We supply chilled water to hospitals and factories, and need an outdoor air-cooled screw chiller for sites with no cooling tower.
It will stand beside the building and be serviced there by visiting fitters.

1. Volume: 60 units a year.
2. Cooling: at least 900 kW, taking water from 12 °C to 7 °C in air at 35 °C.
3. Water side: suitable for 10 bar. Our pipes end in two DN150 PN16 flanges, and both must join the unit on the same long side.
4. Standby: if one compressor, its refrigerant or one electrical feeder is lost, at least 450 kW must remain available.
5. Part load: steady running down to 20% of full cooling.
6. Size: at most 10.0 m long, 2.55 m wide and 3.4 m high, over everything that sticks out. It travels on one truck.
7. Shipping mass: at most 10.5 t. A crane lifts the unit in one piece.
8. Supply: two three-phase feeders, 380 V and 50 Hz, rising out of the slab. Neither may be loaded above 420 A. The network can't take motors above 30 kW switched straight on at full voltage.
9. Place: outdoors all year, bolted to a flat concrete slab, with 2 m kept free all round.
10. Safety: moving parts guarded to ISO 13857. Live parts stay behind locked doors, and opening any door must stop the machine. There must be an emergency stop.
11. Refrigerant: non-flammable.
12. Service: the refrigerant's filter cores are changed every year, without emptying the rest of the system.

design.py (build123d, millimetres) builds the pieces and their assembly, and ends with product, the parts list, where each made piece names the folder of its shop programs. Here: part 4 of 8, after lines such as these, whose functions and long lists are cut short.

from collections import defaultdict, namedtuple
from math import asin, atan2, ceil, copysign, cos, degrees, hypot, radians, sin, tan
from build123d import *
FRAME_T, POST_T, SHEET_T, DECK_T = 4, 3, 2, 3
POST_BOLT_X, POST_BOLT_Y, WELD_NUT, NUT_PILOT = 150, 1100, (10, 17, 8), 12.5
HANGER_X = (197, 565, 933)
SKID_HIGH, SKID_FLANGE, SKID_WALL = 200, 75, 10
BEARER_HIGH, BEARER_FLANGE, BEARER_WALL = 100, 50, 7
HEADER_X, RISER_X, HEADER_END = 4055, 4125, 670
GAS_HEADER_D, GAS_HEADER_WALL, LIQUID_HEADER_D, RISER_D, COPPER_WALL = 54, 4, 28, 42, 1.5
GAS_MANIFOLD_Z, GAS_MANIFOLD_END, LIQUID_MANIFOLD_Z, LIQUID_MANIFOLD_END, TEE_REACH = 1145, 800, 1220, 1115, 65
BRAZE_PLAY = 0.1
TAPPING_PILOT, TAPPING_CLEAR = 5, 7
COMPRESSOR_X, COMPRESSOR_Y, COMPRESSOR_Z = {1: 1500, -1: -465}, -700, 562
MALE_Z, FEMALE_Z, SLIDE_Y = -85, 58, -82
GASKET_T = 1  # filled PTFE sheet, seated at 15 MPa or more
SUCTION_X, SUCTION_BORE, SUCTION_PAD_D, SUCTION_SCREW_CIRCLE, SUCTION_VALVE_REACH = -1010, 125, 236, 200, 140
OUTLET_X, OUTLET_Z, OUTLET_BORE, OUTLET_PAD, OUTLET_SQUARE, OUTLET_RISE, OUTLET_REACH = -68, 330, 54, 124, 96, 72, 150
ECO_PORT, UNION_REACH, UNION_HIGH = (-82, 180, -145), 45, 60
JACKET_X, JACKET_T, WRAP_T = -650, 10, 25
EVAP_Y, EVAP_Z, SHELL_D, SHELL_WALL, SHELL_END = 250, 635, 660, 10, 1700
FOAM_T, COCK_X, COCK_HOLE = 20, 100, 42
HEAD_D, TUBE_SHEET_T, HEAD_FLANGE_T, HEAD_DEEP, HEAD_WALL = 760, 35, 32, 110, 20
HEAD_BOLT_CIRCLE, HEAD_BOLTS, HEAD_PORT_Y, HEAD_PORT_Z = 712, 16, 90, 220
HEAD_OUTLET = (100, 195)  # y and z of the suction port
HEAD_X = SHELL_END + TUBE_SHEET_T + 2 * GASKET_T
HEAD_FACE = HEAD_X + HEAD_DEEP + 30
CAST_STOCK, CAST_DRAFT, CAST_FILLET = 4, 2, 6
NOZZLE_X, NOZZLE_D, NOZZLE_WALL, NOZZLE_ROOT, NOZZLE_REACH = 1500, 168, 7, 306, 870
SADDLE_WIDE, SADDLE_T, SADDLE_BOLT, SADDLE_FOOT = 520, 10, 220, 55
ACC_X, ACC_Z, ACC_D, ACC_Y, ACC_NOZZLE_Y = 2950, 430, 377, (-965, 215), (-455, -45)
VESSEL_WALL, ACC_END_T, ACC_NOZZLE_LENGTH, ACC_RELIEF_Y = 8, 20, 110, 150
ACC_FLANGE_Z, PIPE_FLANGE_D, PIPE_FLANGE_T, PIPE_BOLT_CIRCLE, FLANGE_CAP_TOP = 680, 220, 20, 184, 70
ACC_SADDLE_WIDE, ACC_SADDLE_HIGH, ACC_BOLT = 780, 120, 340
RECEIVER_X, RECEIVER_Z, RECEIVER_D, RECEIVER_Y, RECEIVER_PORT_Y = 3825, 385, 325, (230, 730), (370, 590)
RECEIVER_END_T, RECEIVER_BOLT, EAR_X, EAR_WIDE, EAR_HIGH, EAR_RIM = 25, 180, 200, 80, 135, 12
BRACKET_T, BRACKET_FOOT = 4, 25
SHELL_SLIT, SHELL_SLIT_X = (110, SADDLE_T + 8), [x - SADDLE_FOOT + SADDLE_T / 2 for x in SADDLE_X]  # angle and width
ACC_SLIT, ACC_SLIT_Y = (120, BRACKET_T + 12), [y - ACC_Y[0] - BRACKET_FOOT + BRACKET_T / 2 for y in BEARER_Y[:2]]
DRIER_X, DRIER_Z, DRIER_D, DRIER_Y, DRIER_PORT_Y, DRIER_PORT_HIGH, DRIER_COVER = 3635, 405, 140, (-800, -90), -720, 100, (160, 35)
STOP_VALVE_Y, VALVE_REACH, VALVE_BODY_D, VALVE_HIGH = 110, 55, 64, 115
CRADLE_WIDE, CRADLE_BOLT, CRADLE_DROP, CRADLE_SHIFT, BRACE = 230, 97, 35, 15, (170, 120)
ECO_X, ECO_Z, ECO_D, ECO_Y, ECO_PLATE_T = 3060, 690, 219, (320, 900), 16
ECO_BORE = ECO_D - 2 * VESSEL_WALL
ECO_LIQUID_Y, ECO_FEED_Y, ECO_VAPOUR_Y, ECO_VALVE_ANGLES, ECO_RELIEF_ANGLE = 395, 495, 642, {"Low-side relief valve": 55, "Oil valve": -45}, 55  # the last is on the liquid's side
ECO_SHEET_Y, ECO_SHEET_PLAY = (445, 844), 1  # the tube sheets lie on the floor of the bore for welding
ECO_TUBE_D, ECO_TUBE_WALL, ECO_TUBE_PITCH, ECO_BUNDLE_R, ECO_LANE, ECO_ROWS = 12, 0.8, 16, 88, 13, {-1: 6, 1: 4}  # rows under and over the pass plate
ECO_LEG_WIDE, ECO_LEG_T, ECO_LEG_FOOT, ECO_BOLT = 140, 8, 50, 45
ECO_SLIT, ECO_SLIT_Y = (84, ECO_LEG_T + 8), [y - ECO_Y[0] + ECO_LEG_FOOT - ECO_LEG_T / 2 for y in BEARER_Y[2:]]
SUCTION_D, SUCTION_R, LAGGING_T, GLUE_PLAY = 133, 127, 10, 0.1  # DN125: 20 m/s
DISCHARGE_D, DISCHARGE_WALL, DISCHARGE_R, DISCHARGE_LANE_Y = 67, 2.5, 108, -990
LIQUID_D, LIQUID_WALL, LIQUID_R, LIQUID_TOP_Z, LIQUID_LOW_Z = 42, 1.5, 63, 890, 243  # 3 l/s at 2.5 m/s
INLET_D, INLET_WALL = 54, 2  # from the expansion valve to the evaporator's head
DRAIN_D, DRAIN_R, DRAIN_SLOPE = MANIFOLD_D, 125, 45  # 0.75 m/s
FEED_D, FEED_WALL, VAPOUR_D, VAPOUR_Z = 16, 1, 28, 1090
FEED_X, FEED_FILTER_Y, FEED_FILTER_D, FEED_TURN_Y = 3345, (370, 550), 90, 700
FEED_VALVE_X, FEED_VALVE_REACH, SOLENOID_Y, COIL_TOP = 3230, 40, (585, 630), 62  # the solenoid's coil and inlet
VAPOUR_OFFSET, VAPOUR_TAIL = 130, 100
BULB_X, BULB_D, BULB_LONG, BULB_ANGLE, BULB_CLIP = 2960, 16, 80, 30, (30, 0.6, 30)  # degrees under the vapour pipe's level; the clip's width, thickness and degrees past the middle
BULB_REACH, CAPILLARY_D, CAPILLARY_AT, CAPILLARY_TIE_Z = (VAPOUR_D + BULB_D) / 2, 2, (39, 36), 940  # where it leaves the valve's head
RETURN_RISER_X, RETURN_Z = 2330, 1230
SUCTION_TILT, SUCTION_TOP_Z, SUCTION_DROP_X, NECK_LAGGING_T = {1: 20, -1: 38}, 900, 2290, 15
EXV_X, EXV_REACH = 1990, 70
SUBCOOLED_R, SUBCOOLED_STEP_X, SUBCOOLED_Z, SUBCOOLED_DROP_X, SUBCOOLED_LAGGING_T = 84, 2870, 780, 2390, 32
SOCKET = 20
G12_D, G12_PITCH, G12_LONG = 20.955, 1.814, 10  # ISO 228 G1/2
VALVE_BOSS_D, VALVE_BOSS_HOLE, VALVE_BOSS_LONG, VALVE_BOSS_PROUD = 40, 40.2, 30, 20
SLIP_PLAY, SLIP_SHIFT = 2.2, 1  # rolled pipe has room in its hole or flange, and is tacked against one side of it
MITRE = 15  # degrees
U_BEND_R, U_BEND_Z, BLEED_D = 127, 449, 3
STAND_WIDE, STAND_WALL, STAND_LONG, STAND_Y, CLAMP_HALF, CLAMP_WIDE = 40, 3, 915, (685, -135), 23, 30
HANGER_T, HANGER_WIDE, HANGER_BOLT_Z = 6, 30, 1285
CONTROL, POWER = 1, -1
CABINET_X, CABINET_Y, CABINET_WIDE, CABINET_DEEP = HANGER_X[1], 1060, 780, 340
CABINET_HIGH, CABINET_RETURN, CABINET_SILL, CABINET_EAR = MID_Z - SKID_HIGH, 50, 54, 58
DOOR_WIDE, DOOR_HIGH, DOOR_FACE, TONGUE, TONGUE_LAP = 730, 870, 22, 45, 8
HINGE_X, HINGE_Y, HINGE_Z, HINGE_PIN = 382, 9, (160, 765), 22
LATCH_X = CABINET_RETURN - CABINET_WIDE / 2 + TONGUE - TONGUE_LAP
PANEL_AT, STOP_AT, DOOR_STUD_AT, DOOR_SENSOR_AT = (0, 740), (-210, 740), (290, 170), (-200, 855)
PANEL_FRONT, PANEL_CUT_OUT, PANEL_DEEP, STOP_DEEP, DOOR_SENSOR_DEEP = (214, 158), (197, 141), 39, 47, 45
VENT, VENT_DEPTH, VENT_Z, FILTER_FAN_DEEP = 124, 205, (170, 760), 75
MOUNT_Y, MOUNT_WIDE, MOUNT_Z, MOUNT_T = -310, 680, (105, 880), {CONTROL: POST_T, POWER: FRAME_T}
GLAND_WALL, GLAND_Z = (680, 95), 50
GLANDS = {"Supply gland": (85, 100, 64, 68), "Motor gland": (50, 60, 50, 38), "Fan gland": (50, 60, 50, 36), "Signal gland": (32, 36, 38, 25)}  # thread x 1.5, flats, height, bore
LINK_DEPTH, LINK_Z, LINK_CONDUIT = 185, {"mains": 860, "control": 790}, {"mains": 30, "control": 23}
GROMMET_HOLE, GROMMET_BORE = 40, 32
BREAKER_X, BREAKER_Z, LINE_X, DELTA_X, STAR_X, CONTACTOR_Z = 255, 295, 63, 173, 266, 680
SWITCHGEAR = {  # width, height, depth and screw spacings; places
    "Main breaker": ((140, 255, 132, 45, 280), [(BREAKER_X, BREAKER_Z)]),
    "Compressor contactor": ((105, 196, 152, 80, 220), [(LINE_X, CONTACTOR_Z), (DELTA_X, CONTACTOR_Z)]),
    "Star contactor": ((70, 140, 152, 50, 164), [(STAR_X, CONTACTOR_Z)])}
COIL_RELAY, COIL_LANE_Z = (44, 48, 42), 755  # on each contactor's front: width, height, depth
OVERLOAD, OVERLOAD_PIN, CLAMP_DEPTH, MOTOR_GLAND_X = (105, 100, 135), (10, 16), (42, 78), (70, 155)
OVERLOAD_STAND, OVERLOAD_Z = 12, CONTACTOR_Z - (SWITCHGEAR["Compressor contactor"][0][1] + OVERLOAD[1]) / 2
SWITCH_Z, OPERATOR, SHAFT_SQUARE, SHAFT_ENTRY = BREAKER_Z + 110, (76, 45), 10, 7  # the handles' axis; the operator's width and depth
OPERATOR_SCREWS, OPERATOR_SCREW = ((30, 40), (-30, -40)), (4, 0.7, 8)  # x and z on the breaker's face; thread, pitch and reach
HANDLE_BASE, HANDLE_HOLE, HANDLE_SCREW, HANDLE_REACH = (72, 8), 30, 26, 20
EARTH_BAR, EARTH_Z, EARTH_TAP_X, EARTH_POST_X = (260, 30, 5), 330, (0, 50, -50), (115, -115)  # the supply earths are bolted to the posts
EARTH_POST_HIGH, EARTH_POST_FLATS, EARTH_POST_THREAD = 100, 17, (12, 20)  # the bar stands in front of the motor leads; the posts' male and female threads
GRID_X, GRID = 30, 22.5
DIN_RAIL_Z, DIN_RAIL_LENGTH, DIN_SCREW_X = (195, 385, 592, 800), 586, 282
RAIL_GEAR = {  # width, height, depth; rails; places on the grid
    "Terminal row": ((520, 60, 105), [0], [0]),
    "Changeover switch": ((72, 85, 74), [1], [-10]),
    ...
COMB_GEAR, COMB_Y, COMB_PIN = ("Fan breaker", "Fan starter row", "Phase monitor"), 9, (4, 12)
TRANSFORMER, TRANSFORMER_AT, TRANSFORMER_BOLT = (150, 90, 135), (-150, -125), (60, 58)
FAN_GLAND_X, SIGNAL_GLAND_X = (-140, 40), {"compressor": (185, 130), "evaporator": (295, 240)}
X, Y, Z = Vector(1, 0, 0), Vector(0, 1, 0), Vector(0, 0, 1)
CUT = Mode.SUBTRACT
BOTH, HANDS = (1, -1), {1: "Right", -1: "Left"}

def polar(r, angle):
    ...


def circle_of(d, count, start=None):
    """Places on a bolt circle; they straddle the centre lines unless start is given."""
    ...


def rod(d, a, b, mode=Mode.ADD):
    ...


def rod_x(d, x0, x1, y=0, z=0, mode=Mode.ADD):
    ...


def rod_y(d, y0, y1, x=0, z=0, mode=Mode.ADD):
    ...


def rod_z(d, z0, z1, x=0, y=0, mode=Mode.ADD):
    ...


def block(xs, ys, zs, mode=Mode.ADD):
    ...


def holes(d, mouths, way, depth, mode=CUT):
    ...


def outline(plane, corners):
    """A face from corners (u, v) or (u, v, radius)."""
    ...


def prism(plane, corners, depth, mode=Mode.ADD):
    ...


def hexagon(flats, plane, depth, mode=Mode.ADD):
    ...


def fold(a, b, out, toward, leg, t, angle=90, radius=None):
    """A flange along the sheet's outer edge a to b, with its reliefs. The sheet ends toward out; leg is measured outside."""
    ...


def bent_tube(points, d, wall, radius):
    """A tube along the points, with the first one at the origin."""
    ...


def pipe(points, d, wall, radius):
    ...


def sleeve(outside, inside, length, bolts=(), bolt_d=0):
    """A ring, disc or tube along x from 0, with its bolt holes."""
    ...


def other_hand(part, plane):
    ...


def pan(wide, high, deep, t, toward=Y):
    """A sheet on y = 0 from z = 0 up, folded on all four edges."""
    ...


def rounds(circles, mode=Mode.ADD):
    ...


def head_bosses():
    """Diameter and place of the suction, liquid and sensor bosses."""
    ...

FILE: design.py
def saddle(d, axis_z, wide, t, foot, bolt_x, bolt_d, high=None):
    """A folded saddle for a vessel along y; the origin lies between its bolts."""
    with BuildPart() as plate:
        block((-wide / 2, wide / 2), (-foot, t - foot), (0, high or axis_z - SKID_HIGH - 0.4 * d))
        rod_y(d, -foot, 0, z=axis_z - SKID_HIGH, mode=CUT)
        fold((-wide / 2, -foot, 0), (wide / 2, -foot, 0), -Z, Y, foot + 25, t)
        holes(bolt_d, [(s * bolt_x, 0, 0) for s in BOTH], Z, t)
    return plate.part


def make_evaporator_saddle():
    return saddle(SHELL_D, EVAP_Z, SADDLE_WIDE, SADDLE_T, SADDLE_FOOT, SADDLE_BOLT, 18)


def slit(plane, d, angle, wide):
    """Where a saddle passes through the underside of the lagging."""
    prism(plane.offset(-wide / 2), [(0, 0), *[polar(2 * d, s * angle / 2 - 90) for s in BOTH]], wide, CUT)


def make_shell_lagging():
    with BuildPart() as foam:
        rod_x(SHELL_D + 2 * FOAM_T, -SHELL_END, SHELL_END)
        rod_x(SHELL_D, -SHELL_END, SHELL_END, mode=CUT)
        holes(NOZZLE_D + 2, [(s * NOZZLE_X, 0, 0) for s in BOTH], Y, SHELL_D)
        rod_z(COCK_HOLE, -SHELL_D, SHELL_D, COCK_X, mode=CUT)
        for x in SHELL_SLIT_X:
            slit(Plane.YZ.offset(x), SHELL_D, *SHELL_SLIT)
    return foam.part


def make_head_lagging():
    return sleeve(HEAD_D + 2 * JACKET_T, HEAD_D, HEAD_X + HEAD_DEEP - SHELL_END)


def make_head_lagging_ring():
    return sleeve(HEAD_D + 2 * JACKET_T, SHELL_D + 2 * FOAM_T, FOAM_T)


def make_head_lagging_end():
    with BuildPart() as foam:
        rod_x(HEAD_D + 2 * JACKET_T, 0, FOAM_T)
        for d, y, z in head_bosses():
            rod_x(d + 2 * CAST_FILLET, 0, FOAM_T, y, z, mode=CUT)
    return foam.part


# Accumulator, receiver, drier and economiser; each lies along y


def vessel_shell(d, ends, ports):
    with BuildPart() as shell:
        rod_y(d, 0, ends[1] - ends[0])
        rod_y(d - 2 * VESSEL_WALL, 0, ends[1] - ends[0], mode=CUT)
        for port_d, y in ports:
            holes(port_d, [(0, y - ends[0], 0)], Z, d)
    return shell.part


def accumulator_ports():
    """Diameter and place of each hole in the crown."""
    return [*[(SUCTION_D + SLIP_PLAY, y + SLIP_SHIFT) for y in ACC_NOZZLE_Y], (VALVE_BOSS_HOLE, ACC_RELIEF_Y)]


def receiver_ports():
    return [*zip((LIQUID_D + BRAZE_PLAY, DRAIN_D + BRAZE_PLAY), RECEIVER_PORT_Y), (VALVE_BOSS_HOLE, sum(RECEIVER_Y) / 2)]


def make_accumulator_shell():
    return vessel_shell(ACC_D, ACC_Y, accumulator_ports())


def make_accumulator_end():
    return sleeve(ACC_D, 0, ACC_END_T)


def make_accumulator_nozzle():
    return sleeve(SUCTION_D, SUCTION_BORE, ACC_NOZZLE_LENGTH)


def pipe_bolts():
    return circle_of(PIPE_BOLT_CIRCLE, 4)


def make_nozzle_flange():
    return sleeve(PIPE_FLANGE_D, SUCTION_D + SLIP_PLAY, PIPE_FLANGE_T, pipe_bolts(), 16)


def make_pipe_flange():
    return sleeve(PIPE_FLANGE_D, SUCTION_D + SLIP_PLAY, PIPE_FLANGE_T, pipe_bolts(), 17.5)


def make_pipe_gasket():
    return sleeve(PIPE_BOLT_CIRCLE - 17, SUCTION_BORE, GASKET_T)


def make_flange_cap():
    with BuildPart() as cap:
        rod_z(PIPE_FLANGE_D + 36, -95, FLANGE_CAP_TOP)
        fillet(cap.faces().sort_by(Axis.Z)[-1].edges(), 10)
        rod_z(PIPE_FLANGE_D, -95, FLANGE_CAP_TOP - 25, mode=CUT)
        rod_z(SUCTION_D + SLIP_PLAY, 0, FLANGE_CAP_TOP, mode=CUT)
        rod_y(ACC_D + 2 * FOAM_T, -PIPE_FLANGE_D, PIPE_FLANGE_D, z=ACC_Z - ACC_FLANGE_Z, mode=CUT)
    return cap.part


def make_accumulator_saddle():
    return saddle(ACC_D, ACC_Z, ACC_SADDLE_WIDE, BRACKET_T, BRACKET_FOOT, ACC_BOLT, 11, ACC_SADDLE_HIGH)


def make_accumulator_dip_tube():
    return sleeve(SUCTION_D, SUCTION_BORE, ACC_FLANGE_Z - U_BEND_Z)


def steel_bend(plane, radius, angle, outside, inside=0, mode=Mode.ADD):
    corners = [polar(radius / cos(radians(MITRE / 2)), MITRE * (k + 0.5)) for k in range(angle // MITRE)]
    with BuildLine(plane) as path:
        Polyline((radius, 0), *corners, polar(radius, angle))
    with BuildSketch(Plane(plane.x_dir * radius, z_dir=plane.y_dir)) as section:
        Circle(outside / 2)
        if inside:
            Circle(inside / 2, mode=CUT)
    sweep(section.sketch, path.wire(), transition=Transition.RIGHT, mode=mode)


def make_accumulator_bend():
    """The vapour enters it under the crown; oil from the shell's floor runs in by the bleed hole, and is swept up the dip tube."""
    with BuildPart() as bend:
        steel_bend(Plane((0, 0, 0), x_dir=Y, z_dir=-X), U_BEND_R, 180, SUCTION_D, SUCTION_BORE)
        rod_z(BLEED_D, -U_BEND_R, -U_BEND_R - SUCTION_D, mode=CUT)
    return bend.part


def make_accumulator_lagging():
    ends = (-ACC_END_T, ACC_Y[1] - ACC_Y[0] + ACC_END_T)
    with BuildPart() as foam:
        rod_y(ACC_D + 2 * FOAM_T, *ends)
        rod_y(ACC_D, *ends, mode=CUT)
        holes(SUCTION_D + 2, [(0, y - ACC_Y[0], 0) for y in ACC_NOZZLE_Y], Z, ACC_D)
        holes(COCK_HOLE, [(0, ACC_RELIEF_Y - ACC_Y[0], 0)], Z, ACC_D)
        for y in ACC_SLIT_Y:
            slit(Plane.XZ.offset(-y), ACC_D, *ACC_SLIT)
    return foam.part


def make_accumulator_lagging_end():
    return sleeve(ACC_D + 2 * FOAM_T, 0, FOAM_T)


def make_vessel_plate():
    r = ACC_D / 2 + FOAM_T
    with BuildPart() as plate:
        revolve(outline(Plane.XY, [(r, 0), (r + 0.8, 0), (r + 0.8, 170), (r, 170)]), Axis.Y, 30)
    return plate.part


def make_receiver_shell():
    return vessel_shell(RECEIVER_D, RECEIVER_Y, receiver_ports())


def make_receiver_end():
    return sleeve(RECEIVER_D, 0, RECEIVER_END_T)


def make_receiver_saddle():
    """With a sling loop at each end."""
    face, r = Plane.XZ.offset(BRACKET_FOOT), EAR_WIDE / 2
    with BuildPart() as plate:
        add(saddle(RECEIVER_D, RECEIVER_Z, 2 * EAR_X + EAR_WIDE, BRACKET_T, BRACKET_FOOT, RECEIVER_BOLT, 11))
        for wide, low, top, mode in ((EAR_WIDE, EAR_RIM, EAR_HIGH, Mode.ADD), (EAR_WIDE - 2 * EAR_RIM, r, EAR_HIGH - EAR_RIM, CUT)):
            with BuildSketch(face) as loops:
                with Locations(*[(s * EAR_X, (low + top) / 2) for s in BOTH]):
                    SlotOverall(top - low, wide, rotation=90)
            extrude(loops.sketch, -BRACKET_T, mode=mode)
    return plate.part


def make_drier_cradle():
    top = DRIER_Z - SKID_HIGH - CRADLE_DROP
    with BuildPart() as plate:
        block((-CRADLE_WIDE / 2, CRADLE_WIDE / 2), (-BRACKET_FOOT, BRACKET_T - BRACKET_FOOT), (0, top))
        rod_y(DRIER_D, -BRACKET_FOOT, 0, z=DRIER_Z - SKID_HIGH, mode=CUT)
        for s in BOTH:
            fold((s * (DRIER_D / 2 + 10), -BRACKET_FOOT, top), (s * CRADLE_WIDE / 2, -BRACKET_FOOT, top), Z, Y, 45, BRACKET_T)
        holes(10, [(s * CRADLE_BOLT, 0, top) for s in BOTH], -Z, BRACKET_T)
    return plate.part


def make_cradle_brace():
    """A folded box beside the front cradle, which takes the pull of a spanner on the drier's cover; rain runs out under it."""
    (wide, high), face = BRACE, -BEARER_FLANGE / 2
    with BuildPart() as brace:
        block((-wide / 2, wide / 2), (face, face + BRACKET_T), (0, high))
        for s in BOTH:
            fold((s * wide / 2, face, 0), (s * wide / 2, face, high), X * s, Y, BEARER_FLANGE, BRACKET_T)
        with BuildSketch(Plane.XZ.offset(-face)):
            RectangleRounded(wide - 60, 50, 10)
        extrude(amount=-BRACKET_T, mode=CUT)
    return brace.part


def make_drier_strap():
    r = DRIER_D / 2
    with BuildPart() as strap:
        rod_y(DRIER_D + 2 * SHEET_T, -15, 15)
        rod_y(DRIER_D, -15, 15, mode=CUT)
        block((-DRIER_D, DRIER_D), (-15, 15), (-DRIER_D, 0), CUT)
        for s in BOTH:
            block((s * r, s * (r + SHEET_T)), (-15, 15), (-CRADLE_DROP, 0))
            fold((s * r, -15, -CRADLE_DROP), (s * r, 15, -CRADLE_DROP), -Z, X * s, CRADLE_WIDE / 2 - r, SHEET_T)
        holes(11, [(s * CRADLE_BOLT, 0, -CRADLE_DROP) for s in BOTH], Z, SHEET_T)
    return strap.part


def socket(d, root, mouth):
    """A brazing socket for a tube of d, bored through to root."""
    root, mouth = Vector(root), Vector(mouth)
    rod(d - 3, root, mouth, CUT)
    rod(d + BRAZE_PLAY, mouth + (root - mouth).normalized() * SOCKET, mouth, CUT)


def drier_relief():
    """The seat of the relief valve on top of the drier."""
    return Vector(0, (DRIER_Y[1] - DRIER_Y[0]) / 2, DRIER_D / 2 + VALVE_BOSS_PROUD)


def make_filter_drier():
    """Its square cover, with the charging valve, on y = 0, the inlet on top behind it, the outlet in the far end."""
    long, port, (side, corner) = DRIER_Y[1] - DRIER_Y[0], DRIER_PORT_Y - DRIER_Y[0], DRIER_COVER
    with BuildPart() as drier:
        rod_y(DRIER_D, 0, long - 30)
        fillet(drier.faces().sort_by(Axis.Y)[-1].edges(), 35)
        with BuildSketch(Plane.XZ):
            RectangleRounded(side, side, corner)
        extrude(amount=-36)
        holes(18, [(u * (side / 2 - 25), 0, v * (side / 2 - 25)) for u in BOTH for v in BOTH], -Y, 8, Mode.ADD)
        rod_y(LIQUID_D + 8, 0, long)
        hexagon(17, Plane.XZ, 24)
        rod_z(LIQUID_D + 8, 0, DRIER_PORT_HIGH, y=port)
        holes(VALVE_BOSS_D, [drier_relief()], -Z, drier_relief().Z, Mode.ADD)
        rod_y(DRIER_D - 30, 36, long - 50, mode=CUT)
        holes(G12_D, [drier_relief()], -Z, drier_relief().Z)
        socket(LIQUID_D, (0, port, 0), (0, port, DRIER_PORT_HIGH))
        socket(LIQUID_D, (0, port, 0), (0, long, 0))
    return drier.part


def make_liquid_sight_glass():
    """Its copper tails reach from the drier's outlet, on y = 0, into the stop valve."""
    long = STOP_VALVE_Y - VALVE_REACH - DRIER_Y[1]
    with BuildPart() as glass:
        rod_y(LIQUID_D, -SOCKET, long + SOCKET)
        rod_y(LIQUID_D + 16, long / 2 - 40, long / 2 + 40)
        rod_z(44, 0, 36, y=long / 2)
        hexagon(41, Plane((0, long / 2, 36)), 10)
        rod_z(26, 43, 46, y=long / 2, mode=CUT)
        rod_y(LIQUID_D - 2 * LIQUID_WALL, -SOCKET, long + SOCKET, mode=CUT)
    return glass.part


def make_liquid_stop_valve():
    """Angle valve: its sockets toward -x and -z, its capped spindle toward +z."""
    with BuildPart() as valve:
        rod_z(VALVE_BODY_D, -VALVE_REACH, 40)
        rod_x(LIQUID_D + 12, -VALVE_REACH, 0)
        hexagon(VALVE_BODY_D, Plane.XY.offset(40), 16)
        rod_z(46, 56, VALVE_HIGH)
        chamfer(valve.faces().sort_by(Axis.Z)[-1].edges(), 10)
        socket(LIQUID_D, (0, 0, 25), (0, 0, -VALVE_REACH))
        socket(LIQUID_D, (-5, 0, 0), (-VALVE_REACH, 0, 0))
    return valve.part


def make_liquid_elbow():
    """One socket on z = 0, the other toward -x."""
    with BuildPart() as elbow:
        bent_tube([(0, 0, 0), (0, 0, VALVE_REACH), (-VALVE_REACH, 0, VALVE_REACH)], LIQUID_D + 3, 3, 33)
        holes(LIQUID_D + BRAZE_PLAY, [(0, 0, 0)], Z, SOCKET)
        holes(LIQUID_D + BRAZE_PLAY, [(-VALVE_REACH, 0, VALVE_REACH)], X, SOCKET)
    return elbow.part


def flank(s, angle):
    """The way out of an economiser's outer side, so many degrees above the level."""
    out, up = polar(1, angle)
    return Vector(s * out, 0, up)


def economiser_ports(s):
    """Diameter, place and way out of each hole: liquid in and out, vapour, feed, and the valves' bosses."""
    tubes = [(LIQUID_D, ECO_LIQUID_Y, -Z), (LIQUID_D, ECO_LIQUID_Y, Z), (VAPOUR_D, ECO_VAPOUR_Y, Z), (FEED_D, ECO_FEED_Y, X * s)]
    return [*[(d + BRAZE_PLAY, y - ECO_Y[0], out) for d, y, out in tubes], *[(VALVE_BOSS_HOLE, ECO_FEED_Y - ECO_Y[0], flank(s, angle)) for angle in ECO_VALVE_ANGLES.values()],
            (VALVE_BOSS_HOLE, ECO_LIQUID_Y - ECO_Y[0], flank(s, ECO_RELIEF_ANGLE))]


def make_economiser_shell(s):
    """The liquid passes out through the lower tubes and back through the upper ones; the feed boils round them."""
    with BuildPart() as shell:
        add(vessel_shell(ECO_D, ECO_Y, []))
        for d, y, out in economiser_ports(s):
            holes(d, [(0, y, 0)], out, ECO_D)
    return shell.part


def economiser_bundle():
    """The x and z of each tube; the room over them parts vapour from liquid."""
    step, count = ECO_TUBE_PITCH * sin(radians(60)), ceil(ECO_BUNDLE_R / ECO_TUBE_PITCH)
    grid = [((k + row % 2 / 2) * ECO_TUBE_PITCH, side * round(ECO_LANE + row * step, 1)) for side, rows in ECO_ROWS.items() for row in range(rows) for k in range(-count, count)]
    return [place for place in grid if hypot(*place) < ECO_BUNDLE_R]


def make_economiser_tube_sheet():
    with BuildPart() as sheet:
        with BuildSketch(Plane.XZ):
            Circle((ECO_BORE - ECO_SHEET_PLAY) / 2)
            with Locations(*economiser_bundle()):
                Circle(ECO_TUBE_D / 2, mode=CUT)
        extrude(amount=-ECO_PLATE_T)
    return sheet.part


def make_economiser_tube_set():
    # Drawn eight-sided and without their low fins, at the size to which their ends are roller-expanded
    with BuildPart() as tubes:
        with BuildSketch(Plane.XZ):
            with Locations(*economiser_bundle()):
                RegularPolygon(ECO_TUBE_D / 2, 8)
                RegularPolygon(ECO_TUBE_D / 2 - ECO_TUBE_WALL, 8, mode=CUT)
        extrude(amount=ECO_SHEET_Y[0] - ECO_SHEET_Y[1] - ECO_PLATE_T)
    return tubes.part


def make_pass_plate():
    """Parts the economiser's front room into inlet and outlet."""
    half = (ECO_BORE - ECO_SHEET_PLAY) / 2
    with BuildPart() as plate:
        block((-half, half), (0, ECO_SHEET_Y[0] - ECO_Y[0]), (-BRACKET_T / 2, BRACKET_T / 2))
    return plate.part


def make_economiser_end():
    return sleeve(ECO_D, 0, ECO_PLATE_T)


def make_economiser_leg():
    return saddle(ECO_D, ECO_Z, ECO_LEG_WIDE, ECO_LEG_T, ECO_LEG_FOOT, ECO_BOLT, 11)


def lagging_ports(s):
    return [(round(d) + 2, y, out) for d, y, out in economiser_ports(s)]


def make_economiser_lagging(s):
    with BuildPart() as foam:
        with BuildSketch(Plane((0, -ECO_PLATE_T, 0), x_dir=X, z_dir=Y)):
            Circle(ECO_D / 2 + FOAM_T)
            Circle(ECO_D / 2, mode=CUT)
        extrude(amount=ECO_Y[1] - ECO_Y[0] + 2 * ECO_PLATE_T)
        for d, y, out in lagging_ports(s):
            holes(d, [(0, y, 0)], out, ECO_D)
        for y in ECO_SLIT_Y:
            slit(Plane.XZ.offset(-y), ECO_D, *ECO_SLIT)
    return foam.part


def make_economiser_lagging_end():
    return sleeve(ECO_D + 2 * FOAM_T, 0, FOAM_T)


def make_feed_filter():
    long = FEED_FILTER_Y[1] - FEED_FILTER_Y[0]
    with BuildPart() as shell:
        rod_y(FEED_FILTER_D, SOCKET + 5, long - SOCKET - 5)
        fillet(shell.edges().filter_by(GeomType.CIRCLE), 22)
        rod_y(FEED_D + 6, 0, long)
        for end in (0, long):
            socket(FEED_D, (0, long / 2, 0), (0, end, 0))
    return shell.part


def make_economiser_solenoid():
    """Its inlet socket toward +y, its tail in the expansion valve; the origin lies under the coil."""
    tail, mouth = ECO_FEED_Y + FEED_VALVE_REACH - SOCKET - SOLENOID_Y[0], SOLENOID_Y[1] - SOLENOID_Y[0]
    with BuildPart() as valve:
        rod_y(FEED_D, tail, 0)
        rod_y(28, -32, mouth)
        block((-20, 20), (-22, 22), (10, COIL_TOP))
        socket(FEED_D, (0, tail, 0), (0, mouth, 0))
    return valve.part


def make_economiser_valve():
    """Thermostatic angle valve: inlet socket toward +y, outlet tail toward -x, its diaphragm head toward +x."""
    tail = ECO_X + ECO_BORE / 2 - 2 - FEED_VALVE_X
    with BuildPart() as valve:
        rod_x(FEED_D, tail, 0)
        rod_x(40, -28, 34)
        rod_x(72, 34, 52)
        chamfer(valve.faces().sort_by(Axis.X)[-1].edges(), 8)
        rod_y(FEED_D + 10, 0, FEED_VALVE_REACH)
        rod_x(FEED_D - 2 * FEED_WALL, tail, 10, mode=CUT)
        socket(FEED_D, (0, 0, 0), (0, FEED_VALVE_REACH, 0))
    return valve.part


def make_valve_bulb():
    """It lies on the -y side of a pipe along x; the jaws of its spring clip reach past the pipe's middle, and draw it tight."""
    (wide, t, past), slant = BULB_CLIP, degrees(asin((VAPOUR_D - BULB_D) / 2 / BULB_REACH))
    with BuildPart() as bulb:
        rod_x(BULB_D, -BULB_LONG / 2, BULB_LONG / 2, -BULB_REACH)
        chamfer(bulb.edges().filter_by(GeomType.CIRCLE), BULB_D / 4)
        with BuildSketch(Plane.YZ):
            rounds([(BULB_D + 2 * t, -BULB_REACH, 0)])
            for more, mode in ((t, Mode.ADD), (0, CUT)):
                (high, back), (low, ahead) = (polar(d / 2 + more, slant) for d in (VAPOUR_D, BULB_D))
                Circle(VAPOUR_D / 2 + more, mode=mode)
                Polygon((-back, -high), (-back, high), (-BULB_REACH - ahead, low), (-BULB_REACH - ahead, -low), align=None, mode=mode)
            Polygon((0, 0), *[polar(2 * VAPOUR_D, s * (past - 90)) for s in BOTH], align=None, mode=CUT)
        extrude(amount=wide / 2, both=True)
    return bulb.part


def make_expansion_valve():
    """Stepper valve with sight glass: inlet socket toward +x, outlet stub toward -x."""
    stub = HEAD_FACE - SOCKET - EXV_X
    with BuildPart() as valve:
        rod_x(INLET_D, stub, 0)
        rod_x(76, -EXV_REACH, EXV_REACH)
        rod_z(50, 0, 70)
        rod_z(64, 70, 150)
        rod_y(32, -48, 48)
        rod_x(INLET_D - 2 * INLET_WALL, stub, 0, mode=CUT)
        socket(LIQUID_D, (0, 0, 0), (EXV_REACH, 0, 0))
    return valve.part


# Pipe runs; s is 1 for the circuit at the right, -1 for the one at the left


def return_route(s):
    """Evaporator head to accumulator."""
    y, z = EVAP_Y + s * HEAD_OUTLET[0], EVAP_Z + HEAD_OUTLET[1]
    return [(s * HEAD_FACE, y, z), (s * RETURN_RISER_X, y, z), (s * RETURN_RISER_X, y, RETURN_Z),
            (s * ACC_X, ACC_NOZZLE_Y[1], RETURN_Z), (s * ACC_X, ACC_NOZZLE_Y[1], ACC_FLANGE_Z + GASKET_T)]


def suction_route(s):
    """Suction valve to accumulator. The right main runs low behind its compressor and climbs behind the post; the left neck slants up over the motor."""
    valve, y = Vector(COMPRESSOR_X[s] + SUCTION_X - SUCTION_VALVE_REACH, COMPRESSOR_Y, COMPRESSOR_Z + MALE_Z), ACC_NOZZLE_Y[0]
    z = SUCTION_TOP_Z - 2 * SUCTION_R * (s > 0)
    back, step = valve.Y + (z - valve.Z) / tan(radians(SUCTION_TILT[s])), SUCTION_DROP_X if s > 0 else valve.X - 2 * SUCTION_R
    return [valve + (0, *polar(SUCTION_VALVE_REACH, SUCTION_TILT[s])), (valve.X, back, z), (step, back, z), (step, back if s > 0 else y, SUCTION_TOP_Z),
            (s * ACC_X, y, SUCTION_TOP_Z), (s * ACC_X, y, ACC_FLANGE_Z + GASKET_T)]


def steel_runs(s):
    """Route of each welded line, and the names of its straight tubes; None where elbow meets elbow."""
    suction = ("Suction neck", "Right suction main", None, "Suction bridge") if s > 0 else ("Slanting neck", None, "Suction offset", "Left suction main")
    return {"suction": (suction_route(s), (*suction, "Suction drop")),
            "return": (return_route(s), ("Return neck", "Return riser", f"{HANDS[s]} return main", "Return drop"))}


def straights(route):
    """Both ends of each tube between the elbows."""
    legs = [(Vector(a), Vector(b)) for a, b in zip(route, route[1:])]
    return [(a + (b - a).normalized() * (SUCTION_R * (k > 0)), b + (a - b).normalized() * (SUCTION_R * (k < len(legs) - 1))) for k, (a, b) in enumerate(legs)]


def straight_length(name):
    return next((b - a).length for s in BOTH for route, names in steel_runs(s).values() for tube, (a, b) in zip(names, straights(route)) if tube == name)


def discharge_route(s):
    x, z = COMPRESSOR_X[s] + OUTLET_X + OUTLET_REACH - SOCKET, COMPRESSOR_Z + OUTLET_Z + OUTLET_RISE
    knee = x + DISCHARGE_R + 100
    return [(x, COMPRESSOR_Y, z), (knee, COMPRESSOR_Y, z), (knee, DISCHARGE_LANE_Y, GAS_MANIFOLD_Z), (s * RISER_X, DISCHARGE_LANE_Y, GAS_MANIFOLD_Z),
            (s * RISER_X, SOCKET - GAS_MANIFOLD_END, GAS_MANIFOLD_Z)]


def drain_route(s):
    """Receiver to the liquid manifold's tee."""
    y, (out, down) = RECEIVER_PORT_Y[1], polar(TEE_REACH - SOCKET, DRAIN_SLOPE)
    knee = LIQUID_MANIFOLD_Z - (HEADER_X - RECEIVER_X) * tan(radians(DRAIN_SLOPE))
    return [(s * RECEIVER_X, y, RECEIVER_Z + RECEIVER_D / 2 - SOCKET), (s * RECEIVER_X, y, knee), (s * (HEADER_X - out), y, LIQUID_MANIFOLD_Z - down)]


def dip_route(s):
    """Receiver's floor to the stop valve on the drier's riser."""
    top, valve = Vector(s * RECEIVER_X, RECEIVER_PORT_Y[0], LIQUID_TOP_Z), Vector(s * DRIER_X, DRIER_PORT_Y, LIQUID_TOP_Z)
    return [Vector(top.X, top.Y, RECEIVER_Z - RECEIVER_D / 2 + 35), top, valve + (top - valve).normalized() * (VALVE_REACH - SOCKET)]


def liquid_way(s):
    """From the stop valve behind the drier to the economiser's inlet, seen from above."""
    return Vector(s * (ECO_X - DRIER_X), ECO_LIQUID_Y - STOP_VALVE_Y)


def liquid_route():
    """In its own plane: down from the stop valve, over the bearer, and up into the economiser."""
    long = liquid_way(1).length
    return [Vector(x, 0, z) for x, z in ((0, DRIER_Z - VALVE_REACH + SOCKET), (0, LIQUID_LOW_Z), (long, LIQUID_LOW_Z), (long, ECO_Z - ECO_D / 2 + SOCKET))]


def feed_share():
    """How far along the liquid pipe the economiser's feed branches off."""
    return (DRIER_X - FEED_X) / (DRIER_X - ECO_X)


def subcooled_route(s, entry=SOCKET):
    """From the elbow on the economiser to the expansion valve; it enters both so far."""
    y, z, stepped = EVAP_Y + s * HEAD_PORT_Y, EVAP_Z - HEAD_PORT_Z, SUBCOOLED_STEP_X - LIQUID_TOP_Z + SUBCOOLED_Z
    upper = ((ECO_X - VALVE_REACH + entry, LIQUID_TOP_Z), (SUBCOOLED_STEP_X, LIQUID_TOP_Z), (stepped, SUBCOOLED_Z), (SUBCOOLED_DROP_X, SUBCOOLED_Z))
    return [*[(s * x, ECO_LIQUID_Y, high) for x, high in upper], (s * SUBCOOLED_DROP_X, y, z), (s * (EXV_X + EXV_REACH - entry), y, z)]


def feed_route(s):
    """Liquid pipe to the feed's filter; it dips below the pipe's middle, under any bubbles."""
    y = STOP_VALVE_Y + feed_share() * liquid_way(s).Y
    return [(s * FEED_X, y, LIQUID_LOW_Z - 8), (s * FEED_X, y, ECO_Z), (s * FEED_X, FEED_FILTER_Y[0] + SOCKET, ECO_Z)]


def feed_bend_route(s):
    """The feed's filter to its solenoid."""
    return [(s * x, y, ECO_Z) for x, y in ((FEED_X, FEED_FILTER_Y[1] - SOCKET), (FEED_X, FEED_TURN_Y), (FEED_VALVE_X, FEED_TURN_Y), (FEED_VALVE_X, SOLENOID_Y[1] - SOCKET))]


def vapour_route(s):
    """Economiser to the compressor's middle port; it comes down clear of the sensors' cables."""
    x, y, z = Vector(COMPRESSOR_X[s], COMPRESSOR_Y, COMPRESSOR_Z) + ECO_PORT + Vector(0, UNION_REACH, UNION_HIGH - SOCKET)
    return [(s * ECO_X, ECO_VAPOUR_Y, ECO_Z + ECO_D / 2 - SOCKET), (s * ECO_X, ECO_VAPOUR_Y, VAPOUR_Z), (x, ECO_VAPOUR_Y, VAPOUR_Z),
            (x, y + VAPOUR_OFFSET, VAPOUR_Z), (x, y + VAPOUR_OFFSET, z + VAPOUR_TAIL + VAPOUR_OFFSET), (x, y, z + VAPOUR_TAIL), (x, y, z)]


def make_steel_tube(name):
    return sleeve(SUCTION_D, SUCTION_BORE, straight_length(name))


def lagging_length(name):
    """On a drop it ends on the flange cap."""
    return straight_length(name) - FLANGE_CAP_TOP * name.endswith("drop")


def tube_lagging(name, t=LAGGING_T):
    return sleeve(SUCTION_D + 2 * t, SUCTION_D, lagging_length(name))


def make_steel_elbow():
    """A quarter turn about z, from +x to +y."""
    with BuildPart() as elbow:
        steel_bend(Plane.XY, SUCTION_R, 90, SUCTION_D, SUCTION_BORE)
    return elbow.part


def make_elbow_lagging():
    with BuildPart() as cover:
        with BuildSketch(Plane.XZ):
            with Locations((SUCTION_R, 0)):
                Circle(SUCTION_D / 2 + LAGGING_T)
        revolve(axis=Axis.Z, revolution_arc=90)
        steel_bend(Plane.XY, SUCTION_R, 90, SUCTION_D + GLUE_PLAY, mode=CUT)
    return cover.part


def make_discharge_pipe(s):
    return pipe(discharge_route(s), DISCHARGE_D, DISCHARGE_WALL, DISCHARGE_R)


def make_pipe_hanger():
    """Its origin is on the pipe's axis, in the face of the coil bearer."""
    r, bolt = DISCHARGE_D / 2, HANGER_BOLT_Z - GAS_MANIFOLD_Z
    with BuildPart() as hanger:
        rod_x(DISCHARGE_D + 2 * HANGER_T, -HANGER_WIDE, 0)
        rod_x(DISCHARGE_D, -HANGER_WIDE, 0, mode=CUT)
        block((-HANGER_WIDE, 0), (-2 * r, 2 * r), (0, 2 * r), CUT)
        block((-HANGER_WIDE, 0), (r + HANGER_T - POST_T, r + HANGER_T), (0, bolt + 15))
        block((-POST_T, 0), (-15, r + HANGER_T), (bolt - 25, bolt + 15))
        rod_x(11, -POST_T, 0, z=bolt, mode=CUT)
    return hanger.part


def make_pipe_stand():
    with BuildPart() as stand:
        with BuildSketch():
            RectangleRounded(STAND_WIDE, STAND_WIDE, 2 * STAND_WALL)
            RectangleRounded(STAND_WIDE - 2 * STAND_WALL, STAND_WIDE - 2 * STAND_WALL, STAND_WALL, mode=CUT)
        extrude(amount=STAND_LONG)
    return stand.part


def clamp_half(side):
    """DIN 3015, for a pipe along y: the half on the weld plate (1) lies toward +x, the cap (-1) carries the screws."""
    with BuildPart() as half:
        block((0, side * CLAMP_HALF), (-CLAMP_WIDE / 2, CLAMP_WIDE / 2), (-25, 25))
        rod_y(VAPOUR_D, -CLAMP_WIDE, CLAMP_WIDE, mode=CUT)
        if side < 0:
            for z in (-19, 19):
                hexagon(10, Plane((-CLAMP_HALF, 0, z), z_dir=-X), 4)
    return half.part


def make_drain_pipe():
    return pipe(drain_route(1), DRAIN_D, DISCHARGE_WALL, DRAIN_R)


def make_dip_pipe():
    return pipe(dip_route(1), LIQUID_D, LIQUID_WALL, LIQUID_R)


def liquid_tube(low, top):
    return sleeve(LIQUID_D, LIQUID_D - 2 * LIQUID_WALL, top - low)


def make_liquid_riser():
    return liquid_tube(DRIER_Z + DRIER_PORT_HIGH - SOCKET, LIQUID_TOP_Z - VALVE_REACH + SOCKET)


def make_economiser_stub():
    return liquid_tube(ECO_Z + ECO_D / 2 - SOCKET, LIQUID_TOP_Z - VALVE_REACH + SOCKET)


def feed_tapping():
    """On the liquid pipe's axis, from its first end."""
    start, low, far, _ = liquid_route()
    return low + (far - low) * feed_share() - start


def make_liquid_pipe():
    with BuildPart() as line:
        bent_tube(liquid_route(), LIQUID_D, LIQUID_WALL, LIQUID_R)
        holes(FEED_D + BRAZE_PLAY, [feed_tapping()], Z, LIQUID_D)
    return line.part


def make_subcooled_pipe(s):
    return pipe(subcooled_route(s), LIQUID_D, LIQUID_WALL, SUBCOOLED_R)


def make_subcooled_lagging(s):
    return pipe(subcooled_route(s, 0), LIQUID_D + 2 * SUBCOOLED_LAGGING_T, SUBCOOLED_LAGGING_T - GLUE_PLAY / 2, SUBCOOLED_R)


def make_feed_pipe():
    return pipe(feed_route(1), FEED_D, FEED_WALL, 2 * FEED_D)


def make_feed_bend():
    return pipe(feed_bend_route(1), FEED_D, FEED_WALL, 2 * FEED_D)


def make_vapour_pipe(s):
    return pipe(vapour_route(s), VAPOUR_D, COPPER_WALL, 2 * VAPOUR_D)


# Cabinet


def make_cabinet_body():
    """The control cabinet's: the wires to the other cabinet leave, and the cooling air comes in, on its -x side."""
    half, zs = CABINET_WIDE / 2, (FRAME_T, CABINET_HIGH - FRAME_T)
    with BuildPart() as body:
        block((-half, half), (-CABINET_DEEP, SHEET_T - CABINET_DEEP), zs)
        block((-GLAND_WALL[0] / 2 - 0.5, GLAND_WALL[0] / 2 + 0.5), (-CABINET_DEEP, 0), (0, GLAND_WALL[1] + 0.5), CUT)
        for s, vent in zip(BOTH, reversed(VENT_Z)):
            fold(*[(s * half, -CABINET_DEEP, z) for z in zs], X * s, Y, CABINET_DEEP, SHEET_T)
            fold(*[(s * half, 0, z) for z in zs], Y, X * -s, CABINET_RETURN, SHEET_T)
            with Locations((s * half, MOUNT_Y + VENT_DEPTH, vent)):
                Box(2 * SHEET_T, VENT, VENT, mode=CUT)
        holes(GROMMET_HOLE, [(-half, MOUNT_Y + LINK_DEPTH, z) for z in LINK_Z.values()], X, SHEET_T)
    return body.part


def make_power_cabinet_body():
    return other_hand(make_cabinet_body(), Plane.YZ)

def cabinet_bolts():
    return [(s * (HANGER_X[2] - CABINET_X), POST_BOLT_Y - CABINET_Y) for s in BOTH]


def cabinet_plate():
    """Floor or roof, with the door's sill and two ears that reach out to the frame's rail."""
    half, sill = CABINET_WIDE / 2, CABINET_WIDE / 2 - CABINET_RETURN - 0.5
    block((-half, half), (-CABINET_DEEP, 0), (0, FRAME_T))
    fold((-sill, 0, 0), (sill, 0, 0), Y, Z, CABINET_SILL, FRAME_T)
    for s in BOTH:
        edge = s * (sill + 2 * FRAME_T)
        prism(Plane.XY, [(edge, 0), (s * half, 0), (s * half, CABINET_EAR, 8), (edge, CABINET_EAR, 8)], FRAME_T)
    holes(11, [(x, y, 0) for x, y in cabinet_bolts()], Z, FRAME_T)


def make_cabinet_end():
    """The roof, lying on its back; a lug on its sill carries the door sensor."""
    x, z = -DOOR_SENSOR_AT[0], CABINET_HIGH - DOOR_SENSOR_AT[1]
    with BuildPart() as roof:
        cabinet_plate()
        prism(Plane.XZ, [(x - 20, CABINET_SILL), (x + 20, CABINET_SILL), (x + 20, z + 20, 10), (x - 20, z + 20, 10)], FRAME_T)
        holes(18, [(x, 0, z)], -Y, FRAME_T)  # M18 x 1
    return roof.part


def glands(s):
    """The kind of each gland in a cabinet's floor, its place, and the way that it faces."""
    back = [("Fan gland", x) for x in FAN_GLAND_X] + [("Signal gland", x) for xs in SIGNAL_GLAND_X.values() for x in xs]
    if s == POWER:
        back = [("Motor gland", u * x) for u in BOTH for x in MOTOR_GLAND_X]
    under = [("Supply gland", Vector(u * BREAKER_X, MOUNT_Y + CLAMP_DEPTH[0]), -Z) for u in BOTH if s == POWER]
    return [(kind, Vector(x, -CABINET_DEEP, GLAND_Z), -Y) for kind, x in back] + under


def transformer_bolts():
    return [(s * TRANSFORMER_BOLT[0], s * TRANSFORMER_BOLT[1], 0) for s in BOTH]


def make_cabinet_floor(s):
    """Its back edge is folded up, and tapped for the glands."""
    wide, high = GLAND_WALL
    with BuildPart() as floor:
        cabinet_plate()
        fold((-wide / 2, -CABINET_DEEP, 0), (wide / 2, -CABINET_DEEP, 0), -Y, Z, high, FRAME_T)
        for kind, place, out in glands(s):
            holes(GLANDS[kind][0] + (out == -Z), [place], -out, FRAME_T)
    return floor.part


def switchgear_screws():
    return [(s * x + u * size[3] / 2, z + u * size[4] / 2) for size, places in SWITCHGEAR.values() for s in BOTH for x, z in places for u in BOTH]


def rail_screws():
    return [(GRID_X + s * DIN_SCREW_X, z) for z in DIN_RAIL_Z for s in BOTH]


def make_mounting_plate(s):
    half, t = MOUNT_WIDE / 2, MOUNT_T[s]
    with BuildPart() as plate:
        block((-half, half), (-t, 0), MOUNT_Z)
        for u in BOTH:
            fold(*[(u * half, 0, z) for z in MOUNT_Z], X * u, -Y, MOUNT_Y + CABINET_DEEP - SHEET_T, t)
        holes(6, [(x, 0, z) for x, z in (switchgear_screws() if s == POWER else rail_screws())], -Y, t)
        if s == POWER:
            holes(8, [(x, 0, EARTH_Z) for x in EARTH_POST_X], -Y, t)
    return plate.part


def make_earth_bar():
    long, wide, thick = EARTH_BAR
    with BuildPart() as bar:
        block((-long / 2, long / 2), (0, thick), (-wide / 2, wide / 2))
        holes(9, [(x, 0, 0) for x in EARTH_POST_X], Y, thick)
        holes(8, [(x, 0, 0) for x in EARTH_TAP_X], Y, thick)
    return bar.part


def make_earth_post():
    male, female = EARTH_POST_THREAD
    with BuildPart() as post:
        hexagon(EARTH_POST_FLATS, Plane.XY, EARTH_POST_HIGH)
        rod_z(8, -male, 0)
        rod_z(8, EARTH_POST_HIGH - female, EARTH_POST_HIGH, mode=CUT)
    return post.part


def door_leaf():
    pan(DOOR_WIDE, DOOR_HIGH, DOOR_FACE - 2, SHEET_T, -Y)
    holes(22.3, [(LATCH_X, 0, DOOR_HIGH / 2)], -Y, SHEET_T)


def make_power_cabinet_door():
    handles = [Vector(s * BREAKER_X, 0, SWITCH_Z - (CABINET_HIGH - DOOR_HIGH) / 2) for s in BOTH]
    with BuildPart() as door:
        door_leaf()
        holes(HANDLE_HOLE, handles, -Y, SHEET_T)
        holes(TAPPING_PILOT, [handle + screw for handle in handles for screw in handle_screws()], -Y, SHEET_T)
    return door.part


def make_cabinet_door():
    low = (CABINET_HIGH - DOOR_HIGH) / 2
    with BuildPart() as door:
        door_leaf()
        holes(22.3, [(STOP_AT[0], 0, STOP_AT[1] - low)], -Y, SHEET_T)  # IEC 60947-5-1 hole
        with Locations((PANEL_AT[0], 0, PANEL_AT[1] - low)):
            Box(PANEL_CUT_OUT[0], 2 * SHEET_T, PANEL_CUT_OUT[1], mode=CUT)
    return door.part


def make_door_seal():
    """As the shut door squeezes it."""
    with BuildPart() as seal:
        with BuildSketch(Plane.XZ):
            RectangleRounded(DOOR_WIDE - 20, DOOR_HIGH - 20, 20)
            RectangleRounded(DOOR_WIDE - 50, DOOR_HIGH - 50, 5, mode=CUT)
        extrude(amount=DOOR_FACE - SHEET_T)
    return seal.part


def make_hinge_pin_half():
    with BuildPart() as half:
        rod_z(14, -40, 0)
        block((-7, 7), (-HINGE_Y, 0), (-40, 0))
        rod_z(8, 0, HINGE_PIN)
    return half.part


def make_hinge_socket_half():
    with BuildPart() as half:
        rod_z(14, 0, 40)
        block((DOOR_WIDE / 2 - HINGE_X, 0), (-3, 3), (0, 40))
        rod_z(8.1, 0, HINGE_PIN + 2, mode=CUT)
    return half.part


def make_latch_housing():
    with BuildPart() as housing:
        rod_y(28, 0, 4)
        rod_y(22, -DOOR_FACE - SHEET_T, 0)
        rod_y(14.1, -DOOR_FACE - SHEET_T, 4, mode=CUT)
    return housing.part


def make_latch_tongue():
    back = -DOOR_FACE - SHEET_T
    with BuildPart() as tongue:
        rod_y(14, back, 0)
        block((-4, 4), (0, 4), (-4, 4))
        block((-TONGUE, 10), (back - 4, back), (-10, 10))
    return tongue.part


def make_touch_panel():
    with BuildPart() as panel:
        with BuildSketch(Plane.XZ):
            RectangleRounded(*PANEL_FRONT, 5)
        extrude(amount=-6)
        block((-77, 77), (5, 6), (-43, 43), CUT)
        with BuildSketch(Plane.XZ):
            Rectangle(*PANEL_CUT_OUT)
        extrude(amount=PANEL_DEEP)
    return panel.part


def make_touch_panel_frame():
    with BuildPart() as frame:
        with BuildSketch(Plane.XZ):
            RectangleRounded(*PANEL_FRONT, 5)
            Rectangle(*PANEL_CUT_OUT, mode=CUT)
        extrude(amount=8)
    return frame.part


def make_stop_button():
    with BuildPart() as button:
        rod_y(40, 20, 39)
        fillet(button.faces().sort_by(Axis.Y)[-1].edges(), 8)
        rod_y(29.5, 0, 11)
        rod_y(22, -STOP_DEEP, 20)
    return button.part


def make_din_rail():
    """EN 60715, 35 x 7.5."""
    half = [(0, 13.5), (6.5, 13.5), (6.5, 17.5), (7.5, 17.5), (7.5, 12.5), (1, 12.5)]
    with BuildPart() as rail:
        prism(Plane.YZ.offset(-DIN_RAIL_LENGTH / 2), half + [(y, -z) for y, z in reversed(half)], DIN_RAIL_LENGTH)
        holes(TAPPING_CLEAR, [(s * DIN_SCREW_X, 0, 0) for s in BOTH], Y, 1)
    return rail.part


def rail_device(wide, high, deep, combed=False):
    """Its back stands 2 off the plate, with lips round the rail's flanges; the terminals' screws lie in both shoulders."""
    with BuildPart() as device:
        block((-wide / 2, wide / 2), (2, 0.7 * deep), (-high / 2, high / 2))
        block((-wide / 2, wide / 2), (2, deep), (-0.3 * high, 0.3 * high))
        block((-wide, wide), (2, 7.5), (-16, 16), CUT)
        block((-wide, wide), (6.4, 7.5), (-17.55, 17.55), CUT)
        with BuildSketch(Plane.XZ.offset(-0.7 * deep)):
            with GridLocations(GRID / 2, 0.8 * high, int(2 * wide // GRID), 2):
                RegularPolygon(3, 6)
        extrude(amount=4, mode=CUT)
        if combed:
            pole_pins(COMB_PIN, wide, (0, COMB_Y, high / 2), -Z, CUT)
    return device.part


def make_fan_starter_row():
    size, _, places = RAIL_GEAR["Fan starter row"]
    with BuildPart() as row:
        with Locations(*[(k * GRID, 0, 0) for k in places]):
            add(rail_device(*size, combed=True))
    return row.part


def pole_pins(size, wide, middle, way, mode=Mode.ADD):
    holes(size[0], [Vector(middle) + X * (k * wide / 3) for k in (-1, 0, 1)], way, size[1], mode)


def three_poles(wide, high, deep):
    """A case with a twin cable clamp at each end of each pole."""
    block((-wide / 2, wide / 2), (0, 0.75 * deep), (-high / 2, high / 2))
    block((-wide / 2, wide / 2), (0, deep), (-0.3 * high, 0.3 * high))
    holes(wide / 7, [(k * wide / 3, 0.75 * deep, s * 0.41 * high) for k in (-1, 0, 1) for s in BOTH], -Y, 8)


def plate_device(wide, high, deep, across, along, toggle=0, takes_relay=False):
    """It stands on a foot with two screws on its diagonal."""
    with BuildPart() as device:
        three_poles(wide, high, deep)
        block((-wide / 2, wide / 2), (0, 3), (-along / 2 - 10, along / 2 + 10))
        holes(TAPPING_CLEAR, [(s * across / 2, 0, s * along / 2) for s in BOTH], Y, 3)
        block((-wide / 6, wide / 6), (deep - 3, deep), (-high / 8, high / 8), CUT)
        if toggle:
            block((-14, 14), (deep - 3, deep + toggle), (6, 22))
            holes(OPERATOR_SCREW[0], [(x, deep, z) for x, z in OPERATOR_SCREWS], -Y, OPERATOR_SCREW[2] + 2)
            block((-wide / 2, wide / 2), (0.75 * deep - 8, 0.75 * deep + 6), (-high / 2, -0.3 * high))  # finger-safe cover over the incoming clamps
        else:  # a contactor carries its interposing relay
            block((-COIL_RELAY[0] / 2, COIL_RELAY[0] / 2), (deep - 3, deep + COIL_RELAY[2]), (-COIL_RELAY[1] / 2, COIL_RELAY[1] / 2))
        if takes_relay:
            pole_pins(OVERLOAD_PIN, wide, (0, sum(CLAMP_DEPTH) / 2, -high / 2), Z, CUT)
    return device.part


def make_breaker_operator():
    """Two captive screws hold it on the breaker's face, over the toggle; it leads a square shaft to the door."""
    (wide, deep), face, axis = OPERATOR, SWITCHGEAR["Main breaker"][0][2], SWITCH_Z - BREAKER_Z
    tip, half = DOOR_FACE - HANDLE_REACH + SHAFT_ENTRY - MOUNT_Y, SHAFT_SQUARE / 2
    with BuildPart() as operator:
        block((-wide / 2, wide / 2), (face, face + deep), (-50, axis + 20))
        block((-18, 18), (face, face + 26), (-26, 26), CUT)
        holes(OPERATOR_SCREW[0], [(x, face, z) for x, z in OPERATOR_SCREWS], -Y, OPERATOR_SCREW[2], Mode.ADD)
        holes(7, [(x, face + deep, z) for x, z in OPERATOR_SCREWS], Y, 3, Mode.ADD)
        rod_y(30, face, face + deep + 15, z=axis)
        block((-half, half), (face, tip), (axis - half, axis + half))
    return operator.part


def handle_screws():
    return [(s * HANDLE_SCREW, 0, s * HANDLE_SCREW) for s in BOTH]


def make_switch_handle_base():
    """Its coupler reaches through the door to the shaft, and holds the door shut while the breaker is on."""
    (wide, t), half = HANDLE_BASE, SHAFT_SQUARE / 2 + 1.5
    with BuildPart() as base:
        with BuildSketch(Plane.XZ):
            RectangleRounded(wide, wide, 8)
        extrude(amount=-t)
        rod_y(HANDLE_HOLE - 2, -HANDLE_REACH, 0)
        block((-half, half), (-HANDLE_REACH, SHAFT_ENTRY + 3 - HANDLE_REACH), (-half, half), CUT)
        rod_y(16.1, -4, t, mode=CUT)
        holes(TAPPING_CLEAR, handle_screws(), Y, t)
    return base.part


def make_switch_handle():
    t = HANDLE_BASE[1]
    with BuildPart() as handle:
        rod_y(16, -4, t)
        rod_y(56, t, t + 10)
        with BuildSketch(Plane.XZ.offset(-t - 10)):
            SlotOverall(64, 16, rotation=90)
        extrude(amount=-24)
        rod_x(8, -8, 8, t + 22, 20, CUT)  # for a padlock
    return handle.part


def make_overload_relay():
    with BuildPart() as relay:
        three_poles(*OVERLOAD)
        rod_y(18, OVERLOAD[2], OVERLOAD[2] + 4)  # current dial
        pole_pins(OVERLOAD_PIN, OVERLOAD[0], (0, sum(CLAMP_DEPTH) / 2 - OVERLOAD_STAND, OVERLOAD[1] / 2), Z)
    return relay.part


def make_comb_busbar():
    """Lies on the upper terminals of a fan breaker, its starters and its phase monitor."""
    first, last = (RAIL_GEAR[piece][2][0] * GRID for piece in ("Fan breaker", "Phase monitor"))
    with BuildPart() as comb:
        block((first - GRID, last + GRID - 2), (COMB_Y - 6, COMB_Y + 6), (0, 12))
        for (wide, _, _), _, places in map(RAIL_GEAR.get, COMB_GEAR):
            for k in places:
                pole_pins(COMB_PIN, wide, (k * GRID, COMB_Y, 0), -Z)
    return comb.part
